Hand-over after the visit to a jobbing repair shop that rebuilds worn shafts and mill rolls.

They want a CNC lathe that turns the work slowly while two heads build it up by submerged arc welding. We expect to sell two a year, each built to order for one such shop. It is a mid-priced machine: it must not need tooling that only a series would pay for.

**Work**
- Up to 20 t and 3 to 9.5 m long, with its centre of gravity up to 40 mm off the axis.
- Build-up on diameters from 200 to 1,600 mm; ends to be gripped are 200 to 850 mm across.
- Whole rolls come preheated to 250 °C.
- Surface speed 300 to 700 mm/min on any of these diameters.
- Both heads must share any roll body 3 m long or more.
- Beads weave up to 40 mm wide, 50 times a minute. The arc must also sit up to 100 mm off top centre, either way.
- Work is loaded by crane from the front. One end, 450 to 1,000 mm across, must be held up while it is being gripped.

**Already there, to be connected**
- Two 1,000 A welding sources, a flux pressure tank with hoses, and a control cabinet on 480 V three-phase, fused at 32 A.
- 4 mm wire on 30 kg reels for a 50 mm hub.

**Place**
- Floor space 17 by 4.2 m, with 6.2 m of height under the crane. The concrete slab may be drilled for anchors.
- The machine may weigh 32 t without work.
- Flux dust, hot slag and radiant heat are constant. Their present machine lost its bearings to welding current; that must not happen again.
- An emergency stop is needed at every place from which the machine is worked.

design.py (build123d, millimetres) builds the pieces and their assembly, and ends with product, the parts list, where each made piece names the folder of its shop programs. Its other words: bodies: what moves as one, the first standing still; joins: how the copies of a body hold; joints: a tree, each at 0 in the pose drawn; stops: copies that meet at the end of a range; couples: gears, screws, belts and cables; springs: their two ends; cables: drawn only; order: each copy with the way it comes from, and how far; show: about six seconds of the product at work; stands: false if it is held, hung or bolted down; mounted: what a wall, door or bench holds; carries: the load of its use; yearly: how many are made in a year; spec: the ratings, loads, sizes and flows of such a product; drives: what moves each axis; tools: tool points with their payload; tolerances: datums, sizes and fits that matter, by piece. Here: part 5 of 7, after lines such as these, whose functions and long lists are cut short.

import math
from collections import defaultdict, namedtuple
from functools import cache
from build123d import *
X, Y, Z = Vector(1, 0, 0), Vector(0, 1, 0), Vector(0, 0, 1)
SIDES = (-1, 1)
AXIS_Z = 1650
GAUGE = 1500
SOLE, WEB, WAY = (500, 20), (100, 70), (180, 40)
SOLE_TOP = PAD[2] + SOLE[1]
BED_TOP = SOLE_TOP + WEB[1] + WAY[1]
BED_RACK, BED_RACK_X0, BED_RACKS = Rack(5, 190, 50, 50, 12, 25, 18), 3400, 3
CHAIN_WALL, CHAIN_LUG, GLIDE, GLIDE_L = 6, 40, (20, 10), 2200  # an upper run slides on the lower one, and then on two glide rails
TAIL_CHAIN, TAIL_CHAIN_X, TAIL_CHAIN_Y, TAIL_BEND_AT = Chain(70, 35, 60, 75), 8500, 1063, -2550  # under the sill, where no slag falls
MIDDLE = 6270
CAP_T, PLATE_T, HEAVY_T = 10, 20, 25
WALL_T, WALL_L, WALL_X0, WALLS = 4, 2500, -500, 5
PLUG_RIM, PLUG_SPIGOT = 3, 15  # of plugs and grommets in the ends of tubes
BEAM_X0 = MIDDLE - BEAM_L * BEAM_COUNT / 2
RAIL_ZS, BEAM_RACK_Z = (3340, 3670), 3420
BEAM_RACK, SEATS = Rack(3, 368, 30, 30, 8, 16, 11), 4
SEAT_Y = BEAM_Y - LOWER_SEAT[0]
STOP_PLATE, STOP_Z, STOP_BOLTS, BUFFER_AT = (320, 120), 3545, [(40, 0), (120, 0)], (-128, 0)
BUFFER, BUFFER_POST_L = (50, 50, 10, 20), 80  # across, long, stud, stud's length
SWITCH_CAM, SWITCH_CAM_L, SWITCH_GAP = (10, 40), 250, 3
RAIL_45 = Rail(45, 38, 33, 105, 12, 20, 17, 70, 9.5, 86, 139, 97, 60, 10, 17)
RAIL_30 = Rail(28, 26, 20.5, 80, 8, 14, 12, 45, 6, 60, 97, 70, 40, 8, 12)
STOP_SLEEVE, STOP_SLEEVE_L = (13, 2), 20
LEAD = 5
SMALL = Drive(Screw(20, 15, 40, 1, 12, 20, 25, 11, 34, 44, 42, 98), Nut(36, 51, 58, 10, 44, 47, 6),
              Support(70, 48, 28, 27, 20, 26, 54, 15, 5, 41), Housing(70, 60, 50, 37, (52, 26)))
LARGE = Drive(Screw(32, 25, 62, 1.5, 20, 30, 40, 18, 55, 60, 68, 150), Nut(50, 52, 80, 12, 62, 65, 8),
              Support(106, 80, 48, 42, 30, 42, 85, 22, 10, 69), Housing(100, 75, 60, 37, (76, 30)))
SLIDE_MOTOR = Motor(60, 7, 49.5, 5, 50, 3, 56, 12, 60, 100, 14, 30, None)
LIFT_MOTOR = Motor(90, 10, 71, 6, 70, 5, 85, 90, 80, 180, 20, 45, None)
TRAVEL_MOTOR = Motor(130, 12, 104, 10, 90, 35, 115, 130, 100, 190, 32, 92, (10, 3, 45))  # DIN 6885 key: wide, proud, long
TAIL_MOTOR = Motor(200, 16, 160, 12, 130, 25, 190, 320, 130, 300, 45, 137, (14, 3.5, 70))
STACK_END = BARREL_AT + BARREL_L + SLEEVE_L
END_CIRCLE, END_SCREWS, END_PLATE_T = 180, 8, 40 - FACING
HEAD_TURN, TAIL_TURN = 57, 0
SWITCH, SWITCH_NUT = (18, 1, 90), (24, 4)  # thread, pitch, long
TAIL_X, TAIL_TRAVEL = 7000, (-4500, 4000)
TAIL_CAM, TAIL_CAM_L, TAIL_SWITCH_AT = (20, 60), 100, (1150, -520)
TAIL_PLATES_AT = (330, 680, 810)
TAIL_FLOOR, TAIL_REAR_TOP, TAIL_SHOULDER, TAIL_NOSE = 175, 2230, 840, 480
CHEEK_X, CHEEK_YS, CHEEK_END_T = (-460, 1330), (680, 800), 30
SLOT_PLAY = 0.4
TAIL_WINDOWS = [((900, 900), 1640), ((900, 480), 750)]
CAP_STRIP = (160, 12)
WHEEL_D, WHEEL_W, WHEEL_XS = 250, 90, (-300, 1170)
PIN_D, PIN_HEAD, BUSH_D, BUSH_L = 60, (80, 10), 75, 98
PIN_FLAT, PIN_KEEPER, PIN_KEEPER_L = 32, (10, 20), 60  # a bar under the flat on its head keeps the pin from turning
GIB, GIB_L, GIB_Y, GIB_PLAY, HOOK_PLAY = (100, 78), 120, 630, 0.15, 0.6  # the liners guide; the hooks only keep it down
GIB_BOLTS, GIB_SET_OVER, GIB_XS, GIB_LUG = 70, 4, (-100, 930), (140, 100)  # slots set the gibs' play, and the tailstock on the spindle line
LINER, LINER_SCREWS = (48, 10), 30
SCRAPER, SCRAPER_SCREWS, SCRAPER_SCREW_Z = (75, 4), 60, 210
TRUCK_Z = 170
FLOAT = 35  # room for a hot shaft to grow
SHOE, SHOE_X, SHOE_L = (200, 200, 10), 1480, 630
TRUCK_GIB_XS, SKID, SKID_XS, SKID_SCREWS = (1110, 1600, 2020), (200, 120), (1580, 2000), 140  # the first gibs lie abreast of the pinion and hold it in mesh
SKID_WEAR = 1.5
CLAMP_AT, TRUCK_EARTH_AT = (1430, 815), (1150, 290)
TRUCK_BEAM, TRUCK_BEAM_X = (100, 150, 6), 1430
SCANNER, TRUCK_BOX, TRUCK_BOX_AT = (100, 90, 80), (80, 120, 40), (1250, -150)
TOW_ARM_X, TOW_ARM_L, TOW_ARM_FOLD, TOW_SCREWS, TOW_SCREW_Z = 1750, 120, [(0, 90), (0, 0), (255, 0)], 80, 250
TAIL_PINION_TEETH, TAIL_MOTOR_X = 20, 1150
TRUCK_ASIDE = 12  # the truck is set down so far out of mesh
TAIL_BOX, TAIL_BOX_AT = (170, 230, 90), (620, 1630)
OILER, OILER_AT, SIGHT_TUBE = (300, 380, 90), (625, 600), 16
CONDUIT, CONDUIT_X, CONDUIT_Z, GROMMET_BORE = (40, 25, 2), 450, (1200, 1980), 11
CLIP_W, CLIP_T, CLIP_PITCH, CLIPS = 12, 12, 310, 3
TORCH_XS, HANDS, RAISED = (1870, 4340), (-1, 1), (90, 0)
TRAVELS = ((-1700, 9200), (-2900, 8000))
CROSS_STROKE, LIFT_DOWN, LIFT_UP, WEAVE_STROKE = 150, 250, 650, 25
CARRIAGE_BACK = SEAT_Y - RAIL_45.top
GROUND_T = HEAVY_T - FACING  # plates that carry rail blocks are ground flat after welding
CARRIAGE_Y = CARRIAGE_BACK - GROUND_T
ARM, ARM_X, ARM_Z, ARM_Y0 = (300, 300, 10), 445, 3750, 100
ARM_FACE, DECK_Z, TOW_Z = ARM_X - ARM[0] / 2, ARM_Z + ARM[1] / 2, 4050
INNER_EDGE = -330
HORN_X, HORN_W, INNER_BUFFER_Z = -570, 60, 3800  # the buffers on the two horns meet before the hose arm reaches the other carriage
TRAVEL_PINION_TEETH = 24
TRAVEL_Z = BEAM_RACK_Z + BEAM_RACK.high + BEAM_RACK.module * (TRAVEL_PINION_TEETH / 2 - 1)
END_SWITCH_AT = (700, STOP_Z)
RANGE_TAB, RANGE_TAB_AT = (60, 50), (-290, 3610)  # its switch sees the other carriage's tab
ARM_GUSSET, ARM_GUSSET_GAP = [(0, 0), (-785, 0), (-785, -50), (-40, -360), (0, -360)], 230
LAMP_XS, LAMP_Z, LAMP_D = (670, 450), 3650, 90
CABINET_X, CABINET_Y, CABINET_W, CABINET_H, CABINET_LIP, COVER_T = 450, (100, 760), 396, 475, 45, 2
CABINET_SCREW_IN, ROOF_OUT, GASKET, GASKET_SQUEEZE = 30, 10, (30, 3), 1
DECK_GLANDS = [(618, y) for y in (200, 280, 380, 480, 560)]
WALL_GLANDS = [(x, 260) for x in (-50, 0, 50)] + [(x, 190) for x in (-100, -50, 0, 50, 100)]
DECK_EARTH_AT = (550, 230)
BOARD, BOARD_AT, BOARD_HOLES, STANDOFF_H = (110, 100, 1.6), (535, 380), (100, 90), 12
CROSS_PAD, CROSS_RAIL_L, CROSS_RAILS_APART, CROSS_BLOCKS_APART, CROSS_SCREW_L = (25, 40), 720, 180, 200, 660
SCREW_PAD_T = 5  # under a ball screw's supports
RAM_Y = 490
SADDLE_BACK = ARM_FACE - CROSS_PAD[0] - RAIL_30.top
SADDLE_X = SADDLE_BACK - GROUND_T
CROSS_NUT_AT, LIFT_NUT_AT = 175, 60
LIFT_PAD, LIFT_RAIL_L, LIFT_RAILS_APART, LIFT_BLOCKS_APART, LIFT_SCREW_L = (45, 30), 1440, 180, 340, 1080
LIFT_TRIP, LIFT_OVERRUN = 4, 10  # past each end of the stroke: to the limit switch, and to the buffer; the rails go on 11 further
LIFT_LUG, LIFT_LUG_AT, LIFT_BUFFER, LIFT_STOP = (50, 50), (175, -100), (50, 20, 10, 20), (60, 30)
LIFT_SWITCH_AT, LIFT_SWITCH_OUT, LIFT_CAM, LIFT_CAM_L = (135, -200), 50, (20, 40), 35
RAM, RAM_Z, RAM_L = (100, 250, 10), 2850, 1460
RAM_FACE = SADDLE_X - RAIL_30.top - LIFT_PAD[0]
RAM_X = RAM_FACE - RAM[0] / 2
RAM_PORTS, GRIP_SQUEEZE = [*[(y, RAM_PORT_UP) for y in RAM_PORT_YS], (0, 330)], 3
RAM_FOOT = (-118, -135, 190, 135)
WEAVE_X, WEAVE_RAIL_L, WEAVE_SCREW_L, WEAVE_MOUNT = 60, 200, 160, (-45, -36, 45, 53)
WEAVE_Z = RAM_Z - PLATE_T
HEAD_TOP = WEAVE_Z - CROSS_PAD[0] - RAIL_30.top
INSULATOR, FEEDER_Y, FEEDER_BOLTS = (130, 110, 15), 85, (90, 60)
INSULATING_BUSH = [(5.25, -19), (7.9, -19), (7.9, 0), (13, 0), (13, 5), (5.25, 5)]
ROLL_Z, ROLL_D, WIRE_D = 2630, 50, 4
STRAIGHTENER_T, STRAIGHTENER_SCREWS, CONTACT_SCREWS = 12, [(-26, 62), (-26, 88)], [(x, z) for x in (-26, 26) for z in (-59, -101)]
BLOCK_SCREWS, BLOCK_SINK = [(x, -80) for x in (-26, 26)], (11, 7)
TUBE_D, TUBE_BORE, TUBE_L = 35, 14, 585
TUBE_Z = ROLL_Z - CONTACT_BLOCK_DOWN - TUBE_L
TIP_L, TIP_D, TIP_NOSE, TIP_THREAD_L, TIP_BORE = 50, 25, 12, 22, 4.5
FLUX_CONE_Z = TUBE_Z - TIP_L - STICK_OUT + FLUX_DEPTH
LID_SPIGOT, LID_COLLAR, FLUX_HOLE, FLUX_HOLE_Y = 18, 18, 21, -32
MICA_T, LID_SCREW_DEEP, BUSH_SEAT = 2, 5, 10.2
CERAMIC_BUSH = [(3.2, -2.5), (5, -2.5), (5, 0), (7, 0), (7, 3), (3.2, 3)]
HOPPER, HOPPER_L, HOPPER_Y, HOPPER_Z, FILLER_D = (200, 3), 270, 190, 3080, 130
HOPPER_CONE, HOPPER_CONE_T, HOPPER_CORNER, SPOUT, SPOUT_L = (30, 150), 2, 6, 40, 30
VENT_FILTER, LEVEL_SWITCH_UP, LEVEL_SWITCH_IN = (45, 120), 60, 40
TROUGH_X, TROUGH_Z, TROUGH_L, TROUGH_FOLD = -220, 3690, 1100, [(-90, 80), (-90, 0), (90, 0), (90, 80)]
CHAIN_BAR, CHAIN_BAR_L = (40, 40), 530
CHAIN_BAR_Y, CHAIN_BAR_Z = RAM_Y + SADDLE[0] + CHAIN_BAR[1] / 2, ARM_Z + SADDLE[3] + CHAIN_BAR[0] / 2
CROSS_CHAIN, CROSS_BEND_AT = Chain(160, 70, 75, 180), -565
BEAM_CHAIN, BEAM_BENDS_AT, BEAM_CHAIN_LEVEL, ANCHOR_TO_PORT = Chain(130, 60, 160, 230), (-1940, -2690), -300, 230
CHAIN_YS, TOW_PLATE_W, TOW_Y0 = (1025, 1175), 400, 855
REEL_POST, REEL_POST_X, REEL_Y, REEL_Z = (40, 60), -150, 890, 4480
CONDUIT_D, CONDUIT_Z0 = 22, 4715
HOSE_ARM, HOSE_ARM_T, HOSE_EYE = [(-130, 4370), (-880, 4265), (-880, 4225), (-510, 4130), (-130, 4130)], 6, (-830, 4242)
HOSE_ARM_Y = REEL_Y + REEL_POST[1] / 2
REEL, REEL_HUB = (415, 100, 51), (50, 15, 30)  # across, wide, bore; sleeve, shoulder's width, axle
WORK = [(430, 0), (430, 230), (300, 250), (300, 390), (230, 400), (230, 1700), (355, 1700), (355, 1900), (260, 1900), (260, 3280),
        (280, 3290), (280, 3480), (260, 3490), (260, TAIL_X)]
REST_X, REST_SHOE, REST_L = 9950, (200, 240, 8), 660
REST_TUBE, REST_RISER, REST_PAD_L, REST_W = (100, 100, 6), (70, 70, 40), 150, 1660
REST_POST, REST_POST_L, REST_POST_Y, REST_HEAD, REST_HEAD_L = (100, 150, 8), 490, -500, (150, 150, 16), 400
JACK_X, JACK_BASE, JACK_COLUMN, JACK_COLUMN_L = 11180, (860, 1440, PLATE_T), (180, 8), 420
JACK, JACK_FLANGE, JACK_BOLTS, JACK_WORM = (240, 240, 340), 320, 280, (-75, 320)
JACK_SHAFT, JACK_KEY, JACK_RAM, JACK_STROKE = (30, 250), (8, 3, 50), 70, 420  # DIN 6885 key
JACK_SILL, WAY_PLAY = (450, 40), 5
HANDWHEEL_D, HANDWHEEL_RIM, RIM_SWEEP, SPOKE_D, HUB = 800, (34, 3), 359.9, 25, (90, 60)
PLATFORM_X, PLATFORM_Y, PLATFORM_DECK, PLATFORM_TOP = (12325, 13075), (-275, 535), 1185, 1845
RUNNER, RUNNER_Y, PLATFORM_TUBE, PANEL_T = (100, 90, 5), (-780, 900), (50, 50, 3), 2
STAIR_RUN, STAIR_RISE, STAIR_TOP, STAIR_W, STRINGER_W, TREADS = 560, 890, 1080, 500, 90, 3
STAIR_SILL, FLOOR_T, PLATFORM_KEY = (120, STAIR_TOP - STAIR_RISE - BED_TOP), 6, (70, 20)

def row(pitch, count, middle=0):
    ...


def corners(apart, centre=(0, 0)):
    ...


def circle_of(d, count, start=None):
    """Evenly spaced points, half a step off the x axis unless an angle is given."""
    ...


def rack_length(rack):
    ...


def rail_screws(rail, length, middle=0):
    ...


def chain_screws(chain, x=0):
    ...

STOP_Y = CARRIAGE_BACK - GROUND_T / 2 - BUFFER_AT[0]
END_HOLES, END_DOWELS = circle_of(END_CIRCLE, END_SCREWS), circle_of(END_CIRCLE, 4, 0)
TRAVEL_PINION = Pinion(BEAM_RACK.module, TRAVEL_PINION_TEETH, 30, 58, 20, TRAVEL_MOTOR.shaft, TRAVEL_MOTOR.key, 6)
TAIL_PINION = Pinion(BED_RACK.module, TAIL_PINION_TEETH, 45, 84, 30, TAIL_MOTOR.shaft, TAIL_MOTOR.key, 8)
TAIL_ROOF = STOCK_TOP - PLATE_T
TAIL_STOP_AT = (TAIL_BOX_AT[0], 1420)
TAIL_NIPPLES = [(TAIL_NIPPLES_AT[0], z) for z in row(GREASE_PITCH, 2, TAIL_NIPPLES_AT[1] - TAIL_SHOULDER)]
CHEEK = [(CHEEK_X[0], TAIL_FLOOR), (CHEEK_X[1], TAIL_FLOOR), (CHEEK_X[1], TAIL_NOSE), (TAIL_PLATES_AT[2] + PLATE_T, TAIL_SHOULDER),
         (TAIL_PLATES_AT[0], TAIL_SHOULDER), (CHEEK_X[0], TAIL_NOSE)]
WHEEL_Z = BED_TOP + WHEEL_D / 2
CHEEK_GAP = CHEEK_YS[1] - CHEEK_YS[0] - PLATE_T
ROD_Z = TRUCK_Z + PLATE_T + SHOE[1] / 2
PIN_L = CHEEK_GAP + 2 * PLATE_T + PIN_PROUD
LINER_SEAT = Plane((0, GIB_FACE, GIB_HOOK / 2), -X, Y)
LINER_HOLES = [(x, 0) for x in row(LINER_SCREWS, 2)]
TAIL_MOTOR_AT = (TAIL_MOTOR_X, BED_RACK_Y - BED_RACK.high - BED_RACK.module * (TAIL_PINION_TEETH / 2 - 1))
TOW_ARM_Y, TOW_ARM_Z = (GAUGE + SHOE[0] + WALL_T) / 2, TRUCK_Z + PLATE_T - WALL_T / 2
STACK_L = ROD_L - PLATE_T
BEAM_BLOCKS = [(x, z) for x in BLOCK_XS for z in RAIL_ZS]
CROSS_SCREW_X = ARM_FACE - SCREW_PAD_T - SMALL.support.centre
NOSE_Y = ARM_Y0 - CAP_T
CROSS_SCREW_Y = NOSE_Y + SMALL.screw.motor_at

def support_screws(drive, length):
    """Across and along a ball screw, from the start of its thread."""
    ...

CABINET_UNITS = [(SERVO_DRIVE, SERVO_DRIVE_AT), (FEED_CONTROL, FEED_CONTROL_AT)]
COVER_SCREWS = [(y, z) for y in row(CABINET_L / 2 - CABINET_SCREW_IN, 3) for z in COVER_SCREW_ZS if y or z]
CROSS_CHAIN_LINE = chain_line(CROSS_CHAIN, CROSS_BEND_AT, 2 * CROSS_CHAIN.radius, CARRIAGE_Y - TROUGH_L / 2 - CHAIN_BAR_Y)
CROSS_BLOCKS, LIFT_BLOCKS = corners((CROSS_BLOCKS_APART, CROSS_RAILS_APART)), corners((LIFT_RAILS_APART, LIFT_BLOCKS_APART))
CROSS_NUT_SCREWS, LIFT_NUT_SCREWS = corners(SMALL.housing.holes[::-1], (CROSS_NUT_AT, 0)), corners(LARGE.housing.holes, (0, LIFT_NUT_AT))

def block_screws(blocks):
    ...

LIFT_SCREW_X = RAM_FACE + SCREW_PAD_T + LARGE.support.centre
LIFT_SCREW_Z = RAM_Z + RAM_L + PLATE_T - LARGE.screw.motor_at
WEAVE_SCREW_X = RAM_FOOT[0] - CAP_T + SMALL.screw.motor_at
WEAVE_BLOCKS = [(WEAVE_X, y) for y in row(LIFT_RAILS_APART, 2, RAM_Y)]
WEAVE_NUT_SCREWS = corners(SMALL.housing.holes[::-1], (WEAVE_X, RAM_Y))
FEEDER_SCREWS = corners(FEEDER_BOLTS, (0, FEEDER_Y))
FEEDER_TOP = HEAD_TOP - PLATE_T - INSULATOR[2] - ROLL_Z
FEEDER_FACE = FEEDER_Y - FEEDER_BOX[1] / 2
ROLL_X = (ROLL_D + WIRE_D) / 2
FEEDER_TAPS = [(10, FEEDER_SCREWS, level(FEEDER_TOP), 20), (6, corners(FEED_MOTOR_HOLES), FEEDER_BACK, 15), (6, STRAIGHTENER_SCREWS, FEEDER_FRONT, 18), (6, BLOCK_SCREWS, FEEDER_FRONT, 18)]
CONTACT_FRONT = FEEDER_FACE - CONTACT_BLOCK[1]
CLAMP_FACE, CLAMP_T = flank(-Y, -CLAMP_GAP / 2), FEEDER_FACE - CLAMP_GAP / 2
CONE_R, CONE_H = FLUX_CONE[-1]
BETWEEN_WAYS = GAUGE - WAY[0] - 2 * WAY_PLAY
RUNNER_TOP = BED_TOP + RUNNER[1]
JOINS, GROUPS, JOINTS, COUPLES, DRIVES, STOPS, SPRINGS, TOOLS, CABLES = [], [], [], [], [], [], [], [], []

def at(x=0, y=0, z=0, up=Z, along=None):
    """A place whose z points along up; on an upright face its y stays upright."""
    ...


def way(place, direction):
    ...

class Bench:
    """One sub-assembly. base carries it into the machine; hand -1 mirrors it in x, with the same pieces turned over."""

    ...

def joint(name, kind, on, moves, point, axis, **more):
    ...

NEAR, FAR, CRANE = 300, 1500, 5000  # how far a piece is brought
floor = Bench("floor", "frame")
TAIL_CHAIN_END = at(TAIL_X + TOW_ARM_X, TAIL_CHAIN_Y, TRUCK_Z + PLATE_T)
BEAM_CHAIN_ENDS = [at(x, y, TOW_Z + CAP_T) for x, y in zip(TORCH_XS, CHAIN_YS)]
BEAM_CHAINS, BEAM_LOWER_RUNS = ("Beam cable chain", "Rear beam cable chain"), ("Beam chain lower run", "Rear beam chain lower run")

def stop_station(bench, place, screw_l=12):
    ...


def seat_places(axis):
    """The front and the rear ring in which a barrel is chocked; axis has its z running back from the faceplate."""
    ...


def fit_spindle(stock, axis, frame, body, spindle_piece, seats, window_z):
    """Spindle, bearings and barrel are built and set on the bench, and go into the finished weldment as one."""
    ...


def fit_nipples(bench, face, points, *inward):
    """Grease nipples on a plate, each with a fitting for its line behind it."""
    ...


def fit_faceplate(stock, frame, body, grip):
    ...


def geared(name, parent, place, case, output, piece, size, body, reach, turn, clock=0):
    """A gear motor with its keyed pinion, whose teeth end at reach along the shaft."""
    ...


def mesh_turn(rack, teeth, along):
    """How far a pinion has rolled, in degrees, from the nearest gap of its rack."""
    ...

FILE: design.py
def build_tailstock():
    bench = Bench("tailstock", "tailstock", Pos(TAIL_X, 0, 0))
    axis = at(0, 0, AXIS_Z, X)
    frame = axis * Rot(0, 0, TAIL_TURN)
    front, middle, rear = TAIL_PLATES_AT
    bulkhead = bench.put("Tail bulkhead", at(middle, 0, AXIS_Z, X))
    rear_seat = bench.put("Bearing seat", seat_places(axis)[1], -X * NEAR, weld=bulkhead)
    walls = [bench.put(piece, at(0, y + PLATE_T / 2, TAIL_SHOULDER, -Y), Y * side * NEAR, weld=bulkhead)
             for piece, side, y in zip(("Tail near side", "Tail far side"), SIDES, row(2 * CHEEK_YS[1] + PLATE_T, 2))]
    near = bench.put("Tail front plate", at(front, 0, AXIS_Z, X), -X * NEAR, weld=walls[0])
    fronts = [near, bench.put("Tail front plate", at(front + PLATE_T, 0, AXIS_Z, -X), -X * NEAR, weld=[walls[1], near])]
    front_seat = bench.put("Bearing seat", seat_places(axis)[0], -X * NEAR, weld=fronts)
    near = bench.put("Tail rear plate", at(rear, 0, AXIS_Z, X), X * NEAR, weld=walls[0])
    rears = [near, bench.put("Tail rear plate", at(rear + PLATE_T, 0, AXIS_Z, -X), X * NEAR, weld=[walls[1], near])]
    bench.put("Tail roof", at(front + PLATE_T, 0, TAIL_ROOF), Z * NEAR, weld=fronts + rears)
    ends, outer_cheeks = [], []
    for side, *plates in zip(SIDES, fronts, rears):
        cheeks = [bench.put("Tail near cheek" if side * y == -CHEEK_YS[1] else "Tail cheek", at(0, side * (y + PLATE_T / 2) + PLATE_T / 2, 0, -Y), -Z * FAR, weld=plates) for y in CHEEK_YS]
        y = side * GAUGE / 2
        bench.put("Cheek end", at(CHEEK_X[0], y, TAIL_FLOOR, X), -X * NEAR, weld=cheeks)
        ends.append(bench.put("Cheek end", at(CHEEK_X[1] - CHEEK_END_T, y, TAIL_FLOOR, X), X * NEAR, weld=cheeks))
        for piece, low, high in (("Long cap strip", CHEEK[5], CHEEK[4]), ("Short cap strip", CHEEK[2], CHEEK[3])):
            slope = Vector(high[0] - low[0], 0, high[1] - low[1]).normalized()
            bench.put(piece, at(low[0], y, low[1], slope) * Pos(0, CAP_STRIP[1] / 2), Z * NEAR, weld=cheeks)
        for x in GIB_XS:
            bench.put("Gib lug", at(x, side * CHEEK_YS[0], TRUCK_Z, along=X * side), -Z * NEAR, weld=cheeks[0])
        keeper_y, keeper_z = side * (CHEEK_YS[1] + PLATE_T + PIN_KEEPER[0] / 2), WHEEL_Z - PIN_FLAT - SLOT_PLAY - PIN_KEEPER[1] / 2
        for x in WHEEL_XS:
            bench.put("Pin keeper", at(x - PIN_KEEPER_L / 2, keeper_y, keeper_z, X), Y * side * NEAR, weld=cheeks[1])
        outer_cheeks.append(cheeks[1])
    drum = bench.put("Tail drum", at(front, 0, AXIS_Z, -X), -X * FAR, weld=fronts)
    bench.put("Drum back", at(front, 0, AXIS_Z, X), Z * NEAR, weld=[drum, *fronts])
    face_y = -CHEEK_YS[1] - PLATE_T
    conduit = bench.put("Tail conduit", at(CONDUIT_X, face_y - CONDUIT[1] / 2, CONDUIT_Z[0]), -Y * NEAR, weld=walls[0])
    for z in row(CLIP_PITCH, CLIPS, sum(CONDUIT_Z) / 2):
        bench.put("Conduit clip", at(CONDUIT_X, face_y, z - CLIP_T / 2, along=-X), -Y * NEAR, weld=walls[0])
    for end, z in zip(SIDES, CONDUIT_Z):
        bench.put("Conduit grommet", at(CONDUIT_X, face_y - CONDUIT[1] / 2, z, Z * end), Z * end * 2 * PLUG_SPIGOT, -Y * NEAR, press=conduit)
    for k, (side, x) in enumerate((side, x) for side in SIDES for x in WHEEL_XS):
        name, inward = f"tail wheel {k + 1}", -Y * side
        pin = at(x, side * (CHEEK_YS[1] + PLATE_T), WHEEL_Z, inward)
        wheel = Bench(name, name, bench.base)
        tyre = wheel.put("Tail wheel", pin * Pos(0, 0, PLATE_T + (CHEEK_GAP - WHEEL_W) / 2))
        wheel.put("Wheel bush", pin * Pos(0, 0, PLATE_T + (CHEEK_GAP - BUSH_L) / 2), Y * NEAR, press=tyre)
        bench.fit(wheel, -Z * NEAR)
        bench.put("Wheel pin", pin, -inward * NEAR)
        bench.put("Grease nipple", pin * at(0, 0, -PIN_HEAD[1], -Z), -inward * HEAVY_T)
        bench.put("Pin washer", pin * Pos(0, 0, PIN_L), inward * NEAR)
        bench.screws("Bolt", 16, 40, pin * Pos(0, 0, PIN_L + CAP_T))
        joint(name, "hinge", "tailstock", name, bench.point(x, side * GAUGE / 2, WHEEL_Z), Y)
    for y in row(GAUGE, 2):
        blade = at(CHEEK_X[0], y, BED_TOP, -X)
        bench.put("Way scraper", blade, -X * NEAR)
        bench.screws("Cap screw", 8, 16, blade * Pos(0, SCRAPER_SCREW_Z - BED_TOP, SCRAPER[1]), [(x, 0) for x in row(SCRAPER_SCREWS, 2)])
    fit_spindle(bench, axis, frame, "tail spindle", "Tail spindle", (front_seat, rear_seat), TAIL_WINDOWS[1][1])
    fit_nipples(bench, at(0, face_y, TAIL_SHOULDER, -Y), TAIL_NIPPLES, Y * CHEEK_YS[1] / 2, X * FAR)
    bench.put("Spindle cap", frame * at(0, 0, STACK_END), X * FAR, body="tail spindle")
    bench.screws("Cap screw", 20, 70, frame * at(0, 0, STACK_END + END_PLATE_T), END_HOLES, "tail spindle")
    fit_faceplate(bench, frame, "tail spindle", WORK[-1][0])
    for piece, size, (x, z) in (("Jog station", TAIL_BOX, TAIL_BOX_AT), ("Way oiler", OILER, OILER_AT)):
        bench.box(piece, size, at(x, face_y, z, -Y), -Y * NEAR, past=[-Y * NEAR])
    stop_station(bench, at(TAIL_STOP_AT[0], face_y, TAIL_STOP_AT[1], -Y))
    floor.fit(bench, X * NEAR, Z * CRANE)
    fit_gibs(bench, GIB_XS)
    joint("tail spindle", "hinge", "tailstock", "tail spindle", [TAIL_X, 0, AXIS_Z], X)
    return outer_cheeks


def fit_gibs(bench, xs):
    """They are hooked on where the way is free, the far ones past the rack's end, slid into place, and set to the way with a feeler."""
    for side, name in zip(SIDES, ("near", "far")):
        for k, x in enumerate(xs, 1):
            gib = Bench(f"{bench.name} {name} gib {k}", bench.body, bench.base * at(x, side * GIB_Y, TRUCK_Z, along=X * side))
            gib.put("Gib", at())
            gib.put("Gib liner", LINER_SEAT.location, Y * NEAR)
            gib.screws("Countersunk screw", 8, 25, LINER_SEAT.offset(LINER[1] - SKID_WEAR).location, LINER_HOLES)
            past_rack = BED_RACK_X0 + BED_RACKS * rack_length(BED_RACK) + GIB_L - TAIL_X - x
            floor.fit(gib, X * (past_rack if side > 0 else FAR), -Y * side * HEAVY_T, Z * NEAR)
        floor.screws("Cap screw", 16, 45, bench.base * at(0, side * GIB_Y, TRUCK_Z + PLATE_T), [(s, 0) for x in xs for s in row(GIB_BOLTS, 2, x)], bench.body, washer=True)


def build_truck(cheeks, rack):
    bench, top = Bench("truck", "truck", Pos(TAIL_X, 0, 0)), TRUCK_Z + PLATE_T
    deck = bench.put("Truck deck", at(0, 0, TRUCK_Z))
    shoes, plates = [], []
    for piece, y in zip(("Truck shoe", "Tow shoe"), row(GAUGE, 2)):
        shoes.append(bench.put(piece, at(SHOE_X, y, ROD_Z, X), Z * NEAR, weld=deck))
        plates.append(bench.put("Shoe plate", at(SHOE_X - PLATE_T, y, ROD_Z, X), Z * NEAR, weld=[deck, shoes[-1]]))
    bench.put("Truck beam", at(TRUCK_BEAM_X, (GAUGE - SHOE[0]) / 2, top + TRUCK_BEAM[1] / 2, -Y), Z * NEAR, weld=[deck, *plates])
    skids = [(x, y) for x in SKID_XS for y in row(GAUGE, 2)]
    bench.step([bench.copy("Truck skid", at(*p, BED_TOP)) for p in skids], -Z * NEAR)
    bench.screws("Countersunk screw", 8, 25, at(0, 0, BED_TOP + SKID_WEAR, -Z), [(s, y) for x, y in skids for s in row(SKID_SCREWS, 2, x)])
    bench.earth(at(*TRUCK_EARTH_AT, top, along=Y))
    nose_z = SOLE_TOP + TAIL_CAM[1] + SWITCH_GAP
    bench.switch("tail", at(*TAIL_SWITCH_AT, nose_z), top - nose_z)
    bench.box("Truck scanner", SCANNER, at(TRUCK_BEAM_X + TRUCK_BEAM[0] / 2, 0, top + TRUCK_BEAM[1] / 2, X), X * NEAR, screw_l=10)  # it stops the truck short of what stands on the bed
    bench.box("Truck box", TRUCK_BOX, at(*TRUCK_BOX_AT, top), Z * NEAR)
    place = at(*TAIL_MOTOR_AT, top, -Z)
    drive, motor, wheel = geared("tail drive", bench, place, "Tail gear motor", "Tail motor output", "Tail pinion", TAIL_PINION, "tail pinion", TAIL_MOTOR.shaft_l,
                                 -90 - mesh_turn(BED_RACK, TAIL_PINION_TEETH, TAIL_X + TAIL_MOTOR_X - BED_RACK_X0), -90)
    bench.fit(drive, Z * FAR)
    bench.screws("Cap screw", TAIL_MOTOR.screw, 35, at(*TAIL_MOTOR_AT, top + TAIL_MOTOR.flange_t), corners(TAIL_MOTOR.holes))
    floor.fit(bench, -Y * TRUCK_ASIDE, X * NEAR, Z * CRANE)
    fit_gibs(bench, TRUCK_GIB_XS)
    floor.screws("Bolt", 20, 45, bench.base * at(CLAMP_AT[0], 0, BED_TOP + 45), [(0, side * CLAMP_AT[1]) for side in SIDES], "truck")  # at 200 N m they lock it on the ways; they are eased for travel
    tow = Bench("tail chain", "truck")
    tow.put("Tow arm", at(TAIL_X + TOW_ARM_X - TOW_ARM_L / 2, TOW_ARM_Y, TOW_ARM_Z, X))
    tow.put("Tail cable chain", TAIL_CHAIN_END, Z * NEAR)
    tow.screws("Cap screw", 8, 20, TAIL_CHAIN_END * Pos(0, 0, CHAIN_WALL), chain_screws(TAIL_CHAIN))
    tow.nuts(8, TAIL_CHAIN_END * at(0, 0, -WALL_T, -Z), chain_screws(TAIL_CHAIN))
    floor.fit(tow, X * 2 * CRANE)
    floor.screws("Cap screw", 8, 16, at(TAIL_X + TOW_ARM_X, TOW_ARM_Y + WALL_T / 2, TOW_SCREW_Z, Y), [(x, 0) for x in row(TOW_SCREWS, 2)], "truck")
    for y, shoe, plate in zip(row(GAUGE, 2), shoes, plates):
        seat = bench.base * at(CHEEK_X[1], y, ROD_Z, X)
        stack = floor.put("Disc spring stack", seat, Y * math.copysign(CAP_STRIP[0], y), Z * NEAR, body="tailstock")
        rod = floor.put("Spring rod", seat, X * FAR, body="tailstock")
        floor.put("Shoe plug", bench.base * at(SHOE_X + SHOE_L, y, ROD_Z, X), X * NEAR, body="truck", press=shoe)
        SPRINGS.append({"copy": stack, "from": ["tailstock", seat.position], "to": ["truck", seat.position + X * STACK_L]})
    joint("tail travel", "slide", "frame", "truck", bench.point(SHOE_X, 0, BED_TOP), X, range=TAIL_TRAVEL)
    joint("tail float", "slide", "truck", "tailstock", bench.point(SHOE_X, 0, ROD_Z), X, range=[0, FLOAT], holds_by="load")
    joint("tail pinion", "hinge", "truck", "tail pinion", bench.point(*TAIL_MOTOR_AT, top), Z)
    STOPS.extend([{"joint": "tail float", "at": 0, "between": [rod, plate]}, {"joint": "tail float", "at": FLOAT, "between": [cheeks[0], deck]}])
    COUPLES.append({"follows": "tail pinion", "drive": "tail travel", "ratio": 360 / (math.pi * BED_RACK.module * TAIL_PINION_TEETH), "between": [wheel, rack]})
    DRIVES.append({"joint": "tail travel", "by": motor, "rated": 15000, "peak": 25000, "speed": 33, "brake": True})


def fit_rails(bench, piece, length, places, last=None, tape_at=None):
    for place in places:
        rail = bench.put(piece, place, way(place, Z) * NEAR)
        bench.screws("Cap screw", RAIL_30.screw, 30, place * Pos(0, 0, RAIL_30.high - RAIL_30.sink), [(s, 0) for s in rail_screws(RAIL_30, length)[:last]])
        if tape_at is not None:
            bench.put(piece + " tape", place * Pos(tape_at, 0, RAIL_30.high), way(place, Z) * NEAR, glue=rail)


def fit_ball_screw(parent, name, drive, piece, length, frame, nut_at, nut_body, sense):
    """frame: z along the thread from its start, x away from the face that carries the supports. sense: 1 if the joint takes the nut along z."""
    size, motor, case, output = ("Small", SLIDE_MOTOR, "Slide motor", "Slide motor output") if drive is SMALL else ("Large", LIFT_MOTOR, "Lift gear motor", "Lift motor output")
    spins, along, support = name + " screw", way(frame, Z), drive.support
    bench, seat = Bench(spins, parent.body, parent.base, parent.hand), frame * Pos(0, 0, nut_at - drive.housing.long / 2)
    screw, nut = bench.step([bench.copy(piece, frame, spins), bench.copy(f"{size} ball nut", seat, nut_body)])
    bench.put(f"{size} nut housing", seat, along * FAR, body=nut_body)
    bench.screws("Cap screw", drive.nut.screw, 20 if drive is SMALL else 25, seat * at(0, 0, -drive.nut.flange_t, -Z), circle_of(drive.nut.circle, 4), nut_body)
    bench.unit([(f"{size} fixed support", None), (f"{size} fixed rings", spins)], frame * Pos(0, 0, -support.fixed_l), -along * NEAR)
    bench.put(f"{size} lock nut", frame * Pos(0, 0, -support.fixed_l - drive.screw.lock_l), -along * NEAR, body=spins)
    rings = bench.unit([(f"{size} floating support", None), (f"{size} floating rings", spins)], frame * Pos(0, 0, length), along * NEAR)[1]
    JOINS.append([rings, screw, "press"])  # a push fit behind the unit's circlip
    sleeve = bench.put(f"{size} coupling", frame * Pos(0, 0, -drive.screw.coupling_at - drive.screw.coupling_l), -along * NEAR, body=spins, clamp=screw)
    parent.fit(bench, along * CAP_T, way(frame, X) * NEAR)
    parent.screws("Cap screw", support.screw, 50 if drive is SMALL else 80, frame * at(support.grip - support.centre, 0, 0, X), support_screws(drive, length), clear=NEAR / 2)
    flange = frame * Pos(0, 0, -drive.screw.motor_at)
    parts = parent.unit([(case, None), (output, spins)], flange, -along * NEAR)
    JOINS.append([sleeve, parts[1], "clamp"])
    parent.screws("Cap screw", motor.screw, 16 if drive is SMALL else 20, flange * at(0, 0, -motor.flange_t, -Z), corners(motor.holes))
    joint(spins, "hinge", parent.body, spins, parent.point(*frame.position), parent.way(along))
    COUPLES.append({"follows": spins, "drive": name, "ratio": -sense * 360 / LEAD, "between": [screw, nut], "unit": True})
    return parts

def build_carriage(n, rack):
    k, body = n - 1, f"carriage {n}"
    bench, hand = Bench(body, body, Pos(TORCH_XS[k], 0, 0), HANDS[k]), HANDS[k]
    plate = bench.put("Carriage plate", at(0, CARRIAGE_BACK, ARM_Z, -Y), thick=GROUND_T)
    arm = bench.put("Carriage arm", at(ARM_X, ARM_Y0, ARM_Z, Y), -Y * NEAR, weld=plate)
    for x in row(ARM_GUSSET_GAP + CAP_T, 2, ARM_X):
        bench.put("Arm gusset", at(x - CAP_T / 2, CARRIAGE_Y, ARM_Z - ARM[1] / 2, X), -Z * FAR, thick=CAP_T, weld=[plate, arm])
    rail_y, rail_zs = RAM_Y, row(CROSS_RAILS_APART, 2, ARM_Z)
    for z in rail_zs:
        bench.put("Cross pad", at(ARM_FACE - CROSS_PAD[0] / 2, rail_y - CROSS_RAIL_L / 2, z, Y), -X * FAR, weld=arm)
    bench.put("Cross screw pad", at(ARM_FACE - SCREW_PAD_T / 2, CROSS_SCREW_Y, ARM_Z, Y), -X * FAR, weld=arm)
    bench.put("Arm nose", at(0, ARM_Y0, ARM_Z, -Y), -Y * NEAR, thick=CAP_T, weld=arm)
    deck = bench.put("Cabinet deck", at(0, 0, DECK_Z), Z * NEAR, thick=CAP_T, weld=[plate, arm])
    deck_top = at(0, 0, DECK_Z + CAP_T)
    walls = [bench.put(piece, deck_top * at(CABINET_X, y, along=-X * end * hand), Z * NEAR, weld=deck) for piece, end, y in zip(("Cabinet front", "Cabinet back"), SIDES, CABINET_Y)]
    sills, lintels = ([bench.put("Cabinet rail", deck_top * at(x, CABINET_Y[0] + CABINET_LIP, z, Y, X * end * hand), Z * FAR, weld=walls) for x in row(CABINET_W - WALL_T, 2, CABINET_X)]
                      for end, z in zip(SIDES, row(CABINET_H - CABINET_LIP, 2, CABINET_H / 2)))
    JOINS.extend([sill, deck, "weld"] for sill in sills)
    bench.put("Cabinet roof", deck_top * at(CABINET_X, sum(CABINET_Y) / 2, CABINET_H), Z * NEAR, weld=walls + lintels)
    bench.put("Chain trough", at(TROUGH_X, CARRIAGE_Y, TROUGH_Z - WALL_T / 2, -Y), -Y * NEAR, thick=TROUGH_L, weld=plate)
    range_y = CARRIAGE_Y - RANGE_TAB[0] / 2
    bench.put("Range tab", at(RANGE_TAB_AT[0], range_y, RANGE_TAB_AT[1], -X), -X * NEAR, weld=plate)
    tow = bench.put(("Short tow plate", "Long tow plate")[k], at(0, CHAIN_YS[k], TOW_Z), Z * NEAR, thick=CAP_T, weld=plate)
    post = bench.put("Reel post", at(REEL_POST_X, REEL_Y, TOW_Z + CAP_T), Z * NEAR, weld=tow)
    bench.put("Conduit bracket", at(REEL_POST_X, REEL_Y - REEL_POST[1] / 2, CONDUIT_Z0, -Y), -Y * NEAR, thick=CAP_T, weld=post)
    if n == 1:
        bench.put("Hose arm", at(0, HOSE_ARM_Y + HOSE_ARM_T, ARM_Z, -Y), Y * NEAR, thick=HOSE_ARM_T, weld=post)
    bench.put("Buffer", at(HORN_X, CARRIAGE_BACK - GROUND_T / 2, INNER_BUFFER_Z, -X), -X * NEAR)  # against the other carriage
    bench.step([bench.copy("Beam block", at(x, SEAT_Y, z, -Y)) for x, z in BEAM_BLOCKS], Y * NEAR)
    bench.screws("Cap screw", RAIL_45.thread, 40, at(0, CARRIAGE_Y, 0, -Y), [p for block in BEAM_BLOCKS for p in corners(RAIL_45.holes, block)])
    bench.switch(f"end {n}", at(END_SWITCH_AT[0], CARRIAGE_BACK + SWITCH[2] / 2, END_SWITCH_AT[1], -Y), SWITCH[2] / 2 + GROUND_T)
    bench.switch(f"range {n}", at(INNER_EDGE, range_y, RANGE_TAB_AT[1], X), RANGE_TAB_AT[0] - INNER_EDGE, "Range switch")
    bench.put("Arc lamp", at(LAMP_XS[k], NOSE_Y, LAMP_Z, -Y), -Y * NEAR)
    bench.put("Cable gland", at(LAMP_XS[1 - k], NOSE_Y, LAMP_Z, -Y), -Y * NEAR)

    over_sill = Z * (CABINET_LIP + CAP_T), X * FAR
    for piece, (size, spot) in zip(("Servo drive", "Feed controller"), CABINET_UNITS):
        bench.box(piece, size, deck_top * Pos(*spot), *over_sill, past=over_sill)
    bench.earth(deck_top * at(*DECK_EARTH_AT, along=-X), past=over_sill)
    bench.step([bench.copy("Standoff", deck_top * Pos(*p)) for p in corners(BOARD_HOLES, BOARD_AT)], *over_sill)
    bench.put("Head board", deck_top * Pos(*BOARD_AT, STANDOFF_H), *over_sill)
    bench.screws("Cap screw", 3, 6, deck_top * Pos(*BOARD_AT, STANDOFF_H + BOARD[2]), corners(BOARD_HOLES), past=over_sill)
    bench.step([bench.copy("Cable gland", at(x, y, DECK_Z, -Z)) for x, y in DECK_GLANDS], -Z * PLATE_T)
    bench.step([bench.copy("Cable gland", deck_top * at(CABINET_X + x, CABINET_Y[1], z, Y)) for x, z in WALL_GLANDS], Y * NEAR)
    for side, *frame in zip(SIDES, sills, lintels):
        face = deck_top * at(CABINET_X + side * CABINET_W / 2, sum(CABINET_Y) / 2, CABINET_H / 2, X * side)
        bench.put("Cabinet gasket", face, X * side * NEAR, glue=frame)
        face *= Pos(0, 0, GASKET[1] - GASKET_SQUEEZE)
        bench.put("Cabinet cover", face, X * side * NEAR)
        bench.screws("Button screw", 4, 8, face * Pos(0, 0, COVER_T), COVER_SCREWS)

    rails = [at(ARM_FACE - CROSS_PAD[0], rail_y, z, -X) for z in rail_zs]
    fit_rails(bench, "Cross rail", CROSS_RAIL_L, rails, -1, -RAIL_30.pitch / 2)
    cross = fit_ball_screw(bench, f"cross {n}", SMALL, "Cross ball screw", CROSS_SCREW_L, at(CROSS_SCREW_X, CROSS_SCREW_Y, ARM_Z, Y), RAM_Y + CROSS_NUT_AT - CROSS_SCREW_Y, f"saddle {n}", 1)
    end = at(TROUGH_X, CHAIN_BAR_Y, CHAIN_BAR_Z + CHAIN_BAR[0] / 2, along=Y)
    bench.lower_run("Cross chain lower run", CROSS_CHAIN, CROSS_CHAIN_LINE, end, WALL_T)
    ram = build_ram(n, bench)
    bench.fit(ram, -Y * FAR)
    bench.screws("Cap screw", 8, 35, at(SADDLE_X, RAM_Y, ARM_Z, -X, Y), CROSS_NUT_SCREWS, f"saddle {n}")
    for seat in [rail * Pos(rail_screws(RAIL_30, CROSS_RAIL_L)[-1], 0, RAIL_30.high - RAIL_30.sink) for rail in rails]:
        bench.put("Stop sleeve", seat, -X * HEAVY_T)
        bench.screws("Cap screw", RAIL_30.screw, 30 + STOP_SLEEVE_L, seat * Pos(0, 0, STOP_SLEEVE_L))
    bench.put("Cross cable chain", end, Z * CAP_T, -Y * FAR, body=f"saddle {n}")
    bench.screws("Cap screw", 8, 20, end * Pos(0, 0, CHAIN_WALL), chain_screws(CROSS_CHAIN), f"saddle {n}")
    floor.fit(bench, X * hand * (abs(MIDDLE + hand * (MIDDLE - BEAM_X0) - TORCH_XS[k]) + FAR))

    bench.steps = floor.steps  # the rest is fitted on the beam
    place = at(ARM_X, CARRIAGE_Y, TRAVEL_Z, Y)
    turn = -90 + hand * mesh_turn(BEAM_RACK, TRAVEL_PINION_TEETH, TORCH_XS[k] + hand * ARM_X - MIDDLE)
    drive, travel, wheel = geared(f"travel drive {n}", bench, place, "Travel gear motor", "Travel motor output", "Travel pinion", TRAVEL_PINION, f"travel pinion {n}", TRAVEL_MOTOR.shaft_l, turn, 90)
    bench.fit(drive, -Y * NEAR / 2, -Z * NEAR, -Y * FAR)
    for side in SIDES:
        face = at(ARM_X + side * TRAVEL_MOTOR.holes / 2, CARRIAGE_Y - TRAVEL_MOTOR.flange_t, TRAVEL_Z, -Y)
        bench.screws("Cap screw", TRAVEL_MOTOR.screw, 30, face, [(0, z) for z in row(TRAVEL_MOTOR.holes, 2)], past=(X * side * HEAVY_T, -Z * NEAR * 2))
    floor.put(BEAM_CHAINS[k], BEAM_CHAIN_ENDS[k], Z * CAP_T, -X * 2 * CRANE, body=body)
    floor.screws("Cap screw", 8, 16, BEAM_CHAIN_ENDS[k] * Pos(0, 0, CHAIN_WALL), chain_screws(BEAM_CHAIN), body)
    hub = at(REEL_POST_X + REEL_POST[0] / 2, REEL_Y, REEL_Z, X)
    brake = bench.unit([("Reel axle", None), ("Reel hub", f"reel {n}")], hub, X * REEL[1])
    bench.put("Wire reel", hub * Pos(0, 0, REEL_HUB[1]), X * NEAR / 2, Z * FAR, body=f"reel {n}")
    bench.put("Reel nut", hub * Pos(0, 0, REEL_HUB[1] + REEL[1]), X * REEL[1], body=f"reel {n}")

    joint(f"travel {n}", "slide", "frame", body, bench.point(ARM_X, SEAT_Y, RAIL_ZS[0]), X, range=TRAVELS[k])  # the control and the range switches keep the two carriages apart
    joint(f"travel pinion {n}", "hinge", body, f"travel pinion {n}", bench.point(*place.position), Y)
    joint(f"cross {n}", "slide", body, f"saddle {n}", bench.point(ARM_FACE, RAM_Y, ARM_Z), Y, range=[-CROSS_STROKE, CROSS_STROKE])
    joint(f"reel {n}", "hinge", body, f"reel {n}", bench.point(*hub.position), X, holds_by=brake)
    COUPLES.append({"follows": f"travel pinion {n}", "drive": f"travel {n}", "ratio": 360 / (math.pi * BEAM_RACK.module * TRAVEL_PINION_TEETH), "between": [wheel, rack]})
    DRIVES.append({"joint": f"travel {n}", "by": travel, "rated": 3000, "peak": 6000, "speed": 67})
    DRIVES.append({"joint": f"cross {n}", "by": cross, "rated": 1400, "peak": 4000, "speed": 17})
    return bench, ram


VALVE_Z = HOPPER_Z - HOPPER_CONE[1] - SPOUT_L


def build_ram(n, carriage):
    """The ram with its oscillator and head, and the saddle on its rails."""
    k, body, head, saddle = n - 1, f"ram {n}", f"head {n}", f"saddle {n}"
    bench, top = Bench(body, body, carriage.base * Pos(0, 0, RAISED[k]), carriage.hand), RAM_Z + RAM_L
    ram = bench.put("Ram", at(RAM_X, RAM_Y, RAM_Z))
    rail_ys, rail_z = row(LIFT_RAILS_APART, 2, RAM_Y), RAM_Z + RAM_L / 2
    pads = [bench.put("Lift pad", at(RAM_FACE + LIFT_PAD[0] / 2, y, rail_z - LIFT_RAIL_L / 2), X * NEAR, weld=ram) for y in rail_ys]
    bench.put("Lift screw pad", at(RAM_FACE + SCREW_PAD_T / 2, RAM_Y, LIFT_SCREW_Z, -Z), X * NEAR, weld=ram)
    for end, stroke in zip(SIDES, (LIFT_UP, LIFT_DOWN)):  # a cam trips the saddle's switch, and then a stop meets its buffer
        cam_x, cam_y = SADDLE_X - LIFT_SWITCH_OUT - SWITCH_GAP - LIFT_CAM[0] / 2, rail_ys[1] + (LIFT_PAD[1] + LIFT_CAM[1]) / 2
        bench.put("Lift cam", at(cam_x, cam_y, ARM_Z + LIFT_SWITCH_AT[1] + end * (stroke + LIFT_TRIP), Z * end), Y * NEAR, weld=pads[1])
        reach = stroke + LIFT_OVERRUN + LIFT_BUFFER[1] + (LIFT_LUG[1] + LIFT_STOP[1]) / 2
        bench.put("Lift stop", at(RAM_X, RAM_Y + RAM[1] / 2, ARM_Z + LIFT_LUG_AT[1] + end * reach, Y), Y * NEAR, weld=ram)
    cap = bench.put("Ram top", at(RAM_X, RAM_Y, top), Z * NEAR, weld=ram)
    foot = bench.put("Ram foot", at(0, RAM_Y, WEAVE_Z), -Z * NEAR, weld=ram)
    for y in rail_ys:
        bench.put("Weave pad", at(WEAVE_X - WEAVE_RAIL_L / 2, y, WEAVE_Z - CROSS_PAD[0] / 2, X, -Z), -Z * NEAR, weld=foot)
    bench.put("Weave screw pad", at(WEAVE_SCREW_X, RAM_Y, WEAVE_Z - SCREW_PAD_T / 2, X, -Z), -Z * NEAR, weld=foot)
    screw_z = WEAVE_Z - SCREW_PAD_T - SMALL.support.centre
    bench.put("Weave motor mount", at(RAM_FOOT[0] - CAP_T, RAM_Y, screw_z, X), -X * NEAR, thick=CAP_T, weld=foot)
    bracket = bench.put("Hopper bracket", at(RAM_X, RAM_Y - RAM[1] / 2, HOPPER_Z + HOPPER_L / 2, -Y), -Y * NEAR, weld=ram)
    shell = bench.put("Hopper shell", at(RAM_X, HOPPER_Y, HOPPER_Z, along=Y), -Y * NEAR, weld=bracket)
    rim = bench.put("Hopper top", at(RAM_X, HOPPER_Y, HOPPER_Z + HOPPER_L), -Y * NEAR, weld=shell)
    cone = bench.put("Hopper cone", at(RAM_X, HOPPER_Y, HOPPER_Z - HOPPER_CONE[1]), -Y * NEAR, weld=shell)
    bench.put("Hopper spout", at(RAM_X, HOPPER_Y, VALVE_Z), -Y * NEAR, weld=cone)
    bench.put("Flux valve", at(RAM_X, HOPPER_Y, VALVE_Z), -Z * NEAR)
    bench.put("Hopper cap", at(RAM_X, HOPPER_Y, HOPPER_Z + HOPPER_L + HOPPER[1], along=-Y), Z * NEAR, press=rim)
    bench.switch(f"level {n}", at(RAM_X, HOPPER_Y - HOPPER[0] / 2 + LEVEL_SWITCH_IN, HOPPER_Z + LEVEL_SWITCH_UP, -Y), LEVEL_SWITCH_IN, "Level switch")
    bench.put("Ram cable grip", at(RAM_X, RAM_Y, top + PLATE_T, along=X * bench.hand), Z * NEAR, press=cap)
    for y, z in RAM_PORTS:
        bench.put("Ram grommet", at(RAM_X - RAM[0] / 2, RAM_Y + y, RAM_Z + z, -X), -X * NEAR, press=ram)
    fit_rails(bench, "Lift rail", LIFT_RAIL_L, [at(RAM_FACE + LIFT_PAD[0], y, rail_z, X, Z) for y in rail_ys], tape_at=0)
    fit_rails(bench, "Weave rail", WEAVE_RAIL_L, [at(WEAVE_X, y, WEAVE_Z - CROSS_PAD[0], -Z) for y in rail_ys])
    middle = ARM_Z - RAISED[k]
    lift = fit_ball_screw(bench, f"lift {n}", LARGE, "Lift ball screw", LIFT_SCREW_L, at(LIFT_SCREW_X, RAM_Y, LIFT_SCREW_Z, -Z), LIFT_SCREW_Z - middle - LIFT_NUT_AT, saddle, 1)
    weave = fit_ball_screw(bench, f"weave {n}", SMALL, "Weave ball screw", WEAVE_SCREW_L, at(WEAVE_SCREW_X, RAM_Y, screw_z, X, -Z), WEAVE_X - WEAVE_SCREW_X, head, bench.hand)

    bench.step([bench.copy("Slide block", at(x, y, WEAVE_Z - CROSS_PAD[0], -Z), head) for x, y in WEAVE_BLOCKS], X * NEAR)
    bench.put("Head plate", at(0, 0, HEAD_TOP - PLATE_T), -Z * NEAR, body=head, thick=PLATE_T)
    bench.screws("Cap screw", 8, 30, at(0, 0, HEAD_TOP - PLATE_T, -Z), [(x, -y) for x, y in block_screws(WEAVE_BLOCKS) + WEAVE_NUT_SCREWS], head)
    bench.put("Head insulator", at(0, FEEDER_Y, ROLL_Z + FEEDER_TOP), -Z * NEAR, body=head)
    torch = Bench(head, head, bench.base)
    feeder = at(0, 0, ROLL_Z)
    feed = torch.step([torch.copy("Feeder gearbox", feeder), torch.copy("Feed roll", at(ROLL_X, 0, ROLL_Z, -Y), f"feed {n}")])
    for piece, grip, length, (d, points, face, _) in zip(("Feeder motor", "Wire straightener", "Contact block"), (CAP_T, STRAIGHTENER_T, CLAMP_T - BLOCK_SINK[1]), (20, 25, 30), FEEDER_TAPS[1:]):
        block = torch.put(piece, feeder, face.z_dir * NEAR)
        torch.screws("Cap screw", d, length, feeder * face.offset(grip).location, points)
    tube = torch.put("Contact tube", at(0, 0, TUBE_Z), -Y * NEAR, clamp=block)
    torch.put("Contact cap", feeder, -Y * NEAR, clamp=tube)
    torch.screws("Cap screw", 8, 50, feeder * at(0, CONTACT_FRONT, 0, -Y), CONTACT_SCREWS)
    lid = at(0, 0, FLUX_CONE_Z + CONE_H)
    torch.put("Cone lid", lid, -Z * NEAR)
    torch.screws("Cap screw", 8, 35, lid * at(TUBE_D / 2 - LID_SCREW_DEEP + 35, 0, LID_COLLAR / 2, X))
    torch.put("Mica sleeve", lid, -Z * NEAR)
    tip = torch.put("Contact tip", at(0, 0, TUBE_Z), -Z * NEAR)
    torch.put("Flux cone", at(0, 0, FLUX_CONE_Z), -Z * NEAR)
    for side in SIDES:
        seat = lid * at(side * CONE_R, 0, -LID_SPIGOT / 2, X * side)
        torch.put("Ceramic bush", seat, X * side * HEAVY_T)
        torch.screws("Cap screw", 6, 20, seat * Pos(0, 0, CERAMIC_BUSH[-1][1]))
    bench.fit(torch, -Y * FAR)
    bench.step([bench.copy("Insulating bush", at(x, y, HEAD_TOP), head) for x, y in FEEDER_SCREWS], Z * HEAVY_T)
    bench.screws("Cap screw", 10, 60, at(0, 0, HEAD_TOP + INSULATING_BUSH[-1][1]), FEEDER_SCREWS, head, washer=True)

    for z in row(LIFT_BLOCKS_APART, 2, middle):
        bench.step([bench.copy("Slide block", at(RAM_FACE + LIFT_PAD[0], y, z, X, Z), saddle) for y in rail_ys], Z * FAR)
    slide = Bench(saddle, saddle, carriage.base, carriage.hand)
    plate = slide.put("Saddle", at(SADDLE_X, RAM_Y, ARM_Z, X), thick=GROUND_T)
    slide.put("Chain bar", at(SADDLE_BACK, CHAIN_BAR_Y, CHAIN_BAR_Z, -X, Z), Z * NEAR, weld=plate)
    lug_y, lug_z = RAM_Y + LIFT_LUG_AT[0], ARM_Z + LIFT_LUG_AT[1]
    slide.put("Lift lug", at(SADDLE_X, lug_y, lug_z, -X), -X * NEAR, weld=plate)
    for end in SIDES:
        slide.put("Lift buffer", at(RAM_X, lug_y, lug_z + end * LIFT_LUG[1] / 2, Z * end), Z * end * NEAR)
    slide.switch(f"lift {n}", at(SADDLE_X - LIFT_SWITCH_OUT, RAM_Y + LIFT_SWITCH_AT[0], ARM_Z + LIFT_SWITCH_AT[1], X), LIFT_SWITCH_OUT + GROUND_T)
    slide.step([slide.copy("Slide block", at(ARM_FACE - CROSS_PAD[0], RAM_Y + y, ARM_Z + z, -X)) for y, z in CROSS_BLOCKS], X * NEAR)
    slide.screws("Cap screw", 8, 35, at(SADDLE_X, RAM_Y, ARM_Z, -X), block_screws(CROSS_BLOCKS))
    bench.fit(slide, X * FAR)
    bench.screws("Cap screw", 8, 35, at(SADDLE_BACK, RAM_Y, middle, X), block_screws(LIFT_BLOCKS) + LIFT_NUT_SCREWS, saddle)

    joint(f"lift {n}", "slide", saddle, body, carriage.point(SADDLE_X, RAM_Y, ARM_Z), Z, range=[-LIFT_DOWN - RAISED[k], LIFT_UP - RAISED[k]])
    joint(f"weave {n}", "slide", body, head, bench.point(WEAVE_X, RAM_Y, HEAD_TOP), X, range=[-WEAVE_STROKE, WEAVE_STROKE])
    joint(f"feed {n}", "hinge", head, f"feed {n}", torch.point(ROLL_X, FEEDER_FACE, ROLL_Z), -Y * bench.hand)
    DRIVES.append({"joint": f"lift {n}", "by": lift, "rated": 5000, "peak": 12000, "speed": 25, "brake": True})
    DRIVES.append({"joint": f"weave {n}", "by": weave, "rated": 500, "peak": 1400, "speed": 160})
    DRIVES.append({"joint": f"feed {n}", "by": feed, "rated": 25, "peak": 40, "speed": 153})
    TOOLS.append({"on": tip, "at": torch.point(0, 0, TUBE_Z - TIP_L), "payload_kg": 15})
    return bench


def build_end_stops():
    """The cam trips a carriage's end switch 40 before the buffer, which stops it with all blocks on the rails."""
    for end in SIDES:
        bench = Bench(f"{'right' if end > 0 else 'left'} end stop", "frame", at(MIDDLE + end * (MIDDLE - BEAM_X0 + PLATE_T), STOP_Y, STOP_Z, X * end, Y))
        plate = bench.put("Stop plate", at())
        bench.put("Buffer post", at(*BUFFER_AT, 0, -Z), -Z * NEAR, weld=plate)
        bench.put("Switch cam", at(CARRIAGE_BACK + (SWITCH[2] + SWITCH_CAM[0]) / 2 + SWITCH_GAP - STOP_Y, 0, 0, -Z), -Z * NEAR, weld=plate)
        bench.put("Buffer", at(*BUFFER_AT, -BUFFER_POST_L, -Z), -Z * NEAR)
        floor.fit(bench, X * end * FAR)
        floor.screws("Bolt", 16, 40, bench.base * Pos(0, 0, PLATE_T), STOP_BOLTS)


def build_rest():
    bench = Bench("rest", "rest", Pos(REST_X, 0, BED_TOP))
    frame_z, beam_xs = REST_SHOE[1] + REST_RISER[2] + REST_TUBE[1] / 2, row(REST_L - REST_TUBE[0], 2)
    beams = [bench.put("Rest beam", at(x, REST_W / 2 - REST_TUBE[0], frame_z, -Y), Z * NEAR) for x in beam_xs]
    for side in SIDES:
        y = side * (REST_W - REST_TUBE[0]) / 2
        end = bench.put("Rest end", at(-REST_L / 2, y, frame_z, X), Y * side * NEAR, weld=beams)
        risers = [bench.put("Rest riser", at(x, y, REST_SHOE[1]), -Z * NEAR, weld=end) for x in beam_xs]
        risers.append(bench.put("Rest pad", at(-REST_PAD_L / 2, y, REST_SHOE[1] + REST_RISER[2] / 2, X), -Z * NEAR, weld=end))
        shoe = bench.put("Rest shoe", at(-REST_L / 2, side * GAUGE / 2, REST_SHOE[1] / 2, X), -Z * NEAR, weld=risers)
        for out in SIDES:
            bench.put("Rest shoe cap", at(out * REST_L / 2, side * GAUGE / 2, REST_SHOE[1] / 2, X * out), X * out * NEAR, weld=shoe)
        bench.put("Rest key", at(0, side * (GAUGE - REST_SHOE[0] - PLATE_T) / 2, -WAY[1]), -Z * NEAR, weld=shoe)
    foot = at(beam_xs[1], REST_POST_Y, frame_z + REST_TUBE[1] / 2)
    post = bench.put("Rest post", foot, Z * NEAR, weld=beams[1])
    bench.put("Rest gusset", foot * at(-CAP_T / 2, REST_POST[1] / 2, 0, X), Z * FAR, weld=[post, beams[1]])
    bench.put("Rest head", foot * at(0, -REST_POST[1] / 2 - PLATE_T, REST_POST_L + REST_HEAD[1] / 2, Y), Z * NEAR, weld=post)
    top = foot * at(0, (REST_HEAD_L - REST_POST[1]) / 2 - PLATE_T, REST_POST_L + REST_HEAD[1])
    bench.jack_bolts(top, [(0, y) for y in row(0.7 * REST_HEAD_L, 2)])
    floor.fit(bench, Z * CRANE)
    joint("rest", "slide", "frame", "rest", bench.point(0, 0, 0), Z, range=[0, CRANE], loose=True)


def build_jack():
    bench = Bench("jack", "jack", Pos(JACK_X, 0, BED_TOP))
    base = bench.put("Jack base", at(-JACK_COLUMN[0] / 2))
    bench.put("Jack sill", at(0, -BETWEEN_WAYS / 2, -JACK_SILL[1] / 2, Y), -Z * NEAR, weld=base)
    column = bench.put("Jack column", at(0, 0, JACK_BASE[2]), Z * NEAR, weld=base)
    bench.put("Jack flange", at(0, 0, JACK_BASE[2] + JACK_COLUMN_L), Z * NEAR, weld=column)
    seat = at(0, 0, JACK_BASE[2] + JACK_COLUMN_L + PLATE_T)
    shaft = seat * at(JACK_WORM[0], 0, JACK_WORM[1], -Y)
    case, worm, ram = bench.step([bench.copy("Screw jack", seat), bench.copy("Jack worm", shaft, "handwheel"), bench.copy("Jack ram", seat, "jack ram")], Z * NEAR)
    bench.screws("Bolt", 16, 40, seat * Pos(0, 0, PLATE_T), corners(JACK_BOLTS))
    wheel = Bench("handwheel", "handwheel", bench.base * shaft * Pos(0, 0, JACK_SHAFT[1] - HUB[1] / 2))
    hub = wheel.put("Handwheel hub", at(0, 0, -HUB[1] / 2))
    spokes = [wheel.put("Handwheel spoke", at(x, y, 0, Vector(x, y).normalized()), Z * NEAR, weld=hub) for x, y in circle_of(HUB[0], 3, 90)]
    wheel.put("Handwheel rim", at(), Z * NEAR, weld=spokes)
    bench.fit(wheel, -Y * NEAR)
    bench.screws("Set screw", 10, 20, shaft * at(0, -JACK_SHAFT[0] / 2 - 20, JACK_SHAFT[1] - HUB[1] / 2, -Y), body="handwheel", clear=HUB[0])
    floor.fit(bench, Z * CRANE)
    joint("jack", "slide", "frame", "jack", bench.point(0, 0, 0), Z, range=[0, CRANE], loose=True)
    joint("handwheel", "hinge", "jack", "handwheel", bench.point(*shaft.position), -Y, range=[0, 360 * JACK_STROKE], holds_by=[case, worm])
    joint("jack ram", "slide", "jack", "jack ram", bench.point(*seat.position), Z, range=[0, JACK_STROKE])
    COUPLES.append({"follows": "jack ram", "drive": "handwheel", "ratio": 1 / 360, "between": [ram, worm], "unit": True})


def build_platform():
    bench, tube = Bench("platform", "platform"), PLATFORM_TUBE[0]
    (x0, x1), (y0, y1), runner_z = PLATFORM_X, PLATFORM_Y, BED_TOP + RUNNER[1] / 2
    runners = [bench.put("Platform runner", at(x, RUNNER_Y[0], runner_z, Y), Z * NEAR) for x in PLATFORM_X]
    for y in (RUNNER_Y[0] + RUNNER[0] / 2, RUNNER_Y[1] - RUNNER[0] / 2):
        bench.put("Platform tie", at(x0 + RUNNER[0] / 2, y, runner_z, X), Z * NEAR, weld=runners)
    for x, runner in zip(PLATFORM_X, runners):
        for y in row(BETWEEN_WAYS - PLATFORM_KEY[1], 2):
            bench.put("Platform key", at(x, y, BED_TOP - WAY[1]), -Z * NEAR, weld=runner)
    posts = {(x, y): bench.put("Platform post", at(x, y, RUNNER_TOP), Z * NEAR, weld=runner) for x, runner in zip(PLATFORM_X, runners) for y in PLATFORM_Y}
    bench.put("Platform step", at(x0 - RUNNER[0] / 2, RUNNER_Y[0], RUNNER_TOP), Z * NEAR, weld=runners)
    levels = (PLATFORM_DECK - tube / 2, PLATFORM_TOP - tube / 2)
    rails = {(y, z): bench.put("Platform rail", at(x0 + tube / 2, y, z, X), Z * FAR, weld=[posts[x0, y], posts[x1, y]]) for y in PLATFORM_Y for z in levels}
    ends = {(x, z): bench.put("Platform side rail", at(x, y0 + tube / 2, z, Y), Z * FAR, weld=[posts[x, y0], posts[x, y1]]) for x, z in ((x0, levels[0]), (x1, levels[0]), (x1, levels[1]))}
    for y, side in zip(PLATFORM_Y, SIDES):
        bench.put("Platform panel", at(x0 + tube / 2, y + PANEL_T / 2, PLATFORM_DECK, -Y), Y * side * NEAR, weld=[rails[y, z] for z in levels])
    bench.put("Platform side panel", at(x1, y0 + tube / 2, PLATFORM_DECK, X), X * NEAR, weld=[ends[x1, z] for z in levels])
    bench.put("Platform deck", at(x0 + tube / 2 - PLATE_T, y0 + tube / 2, PLATFORM_DECK), -X * FAR, weld=[ends[x, levels[0]] for x in PLATFORM_X])
    head = x0 - tube / 2
    stringers = [bench.put("Stair stringer", at(head, y + CAP_T / 2, STAIR_TOP, -Y), -X * NEAR, weld=on) for y, on in ((y0, posts[x0, y0]), (y0 + STAIR_W + CAP_T, ends[x0, levels[0]]))]
    for k in range(TREADS):
        down = (k + 0.8) / TREADS
        bench.put("Stair tread", at(head - STRINGER_W / 2 - STAIR_RUN * down, y0 + CAP_T / 2, STAIR_TOP - STAIR_RISE * down, Y), -X * FAR, weld=stringers)
    bench.put("Stair sill", at(head - STAIR_RUN - STRINGER_W / 2, -GAUGE / 2, BED_TOP + STAIR_SILL[1] / 2, Y), -Z * NEAR, weld=stringers)
    for (x, y), post in posts.items():
        bench.put("Post plug", at(x, y, PLATFORM_TOP), Z * NEAR, press=post)
    floor.fit(bench, Z * CRANE)
    joint("platform", "slide", "frame", "platform", [x0, 0, BED_TOP], Z, range=[0, CRANE], loose=True)
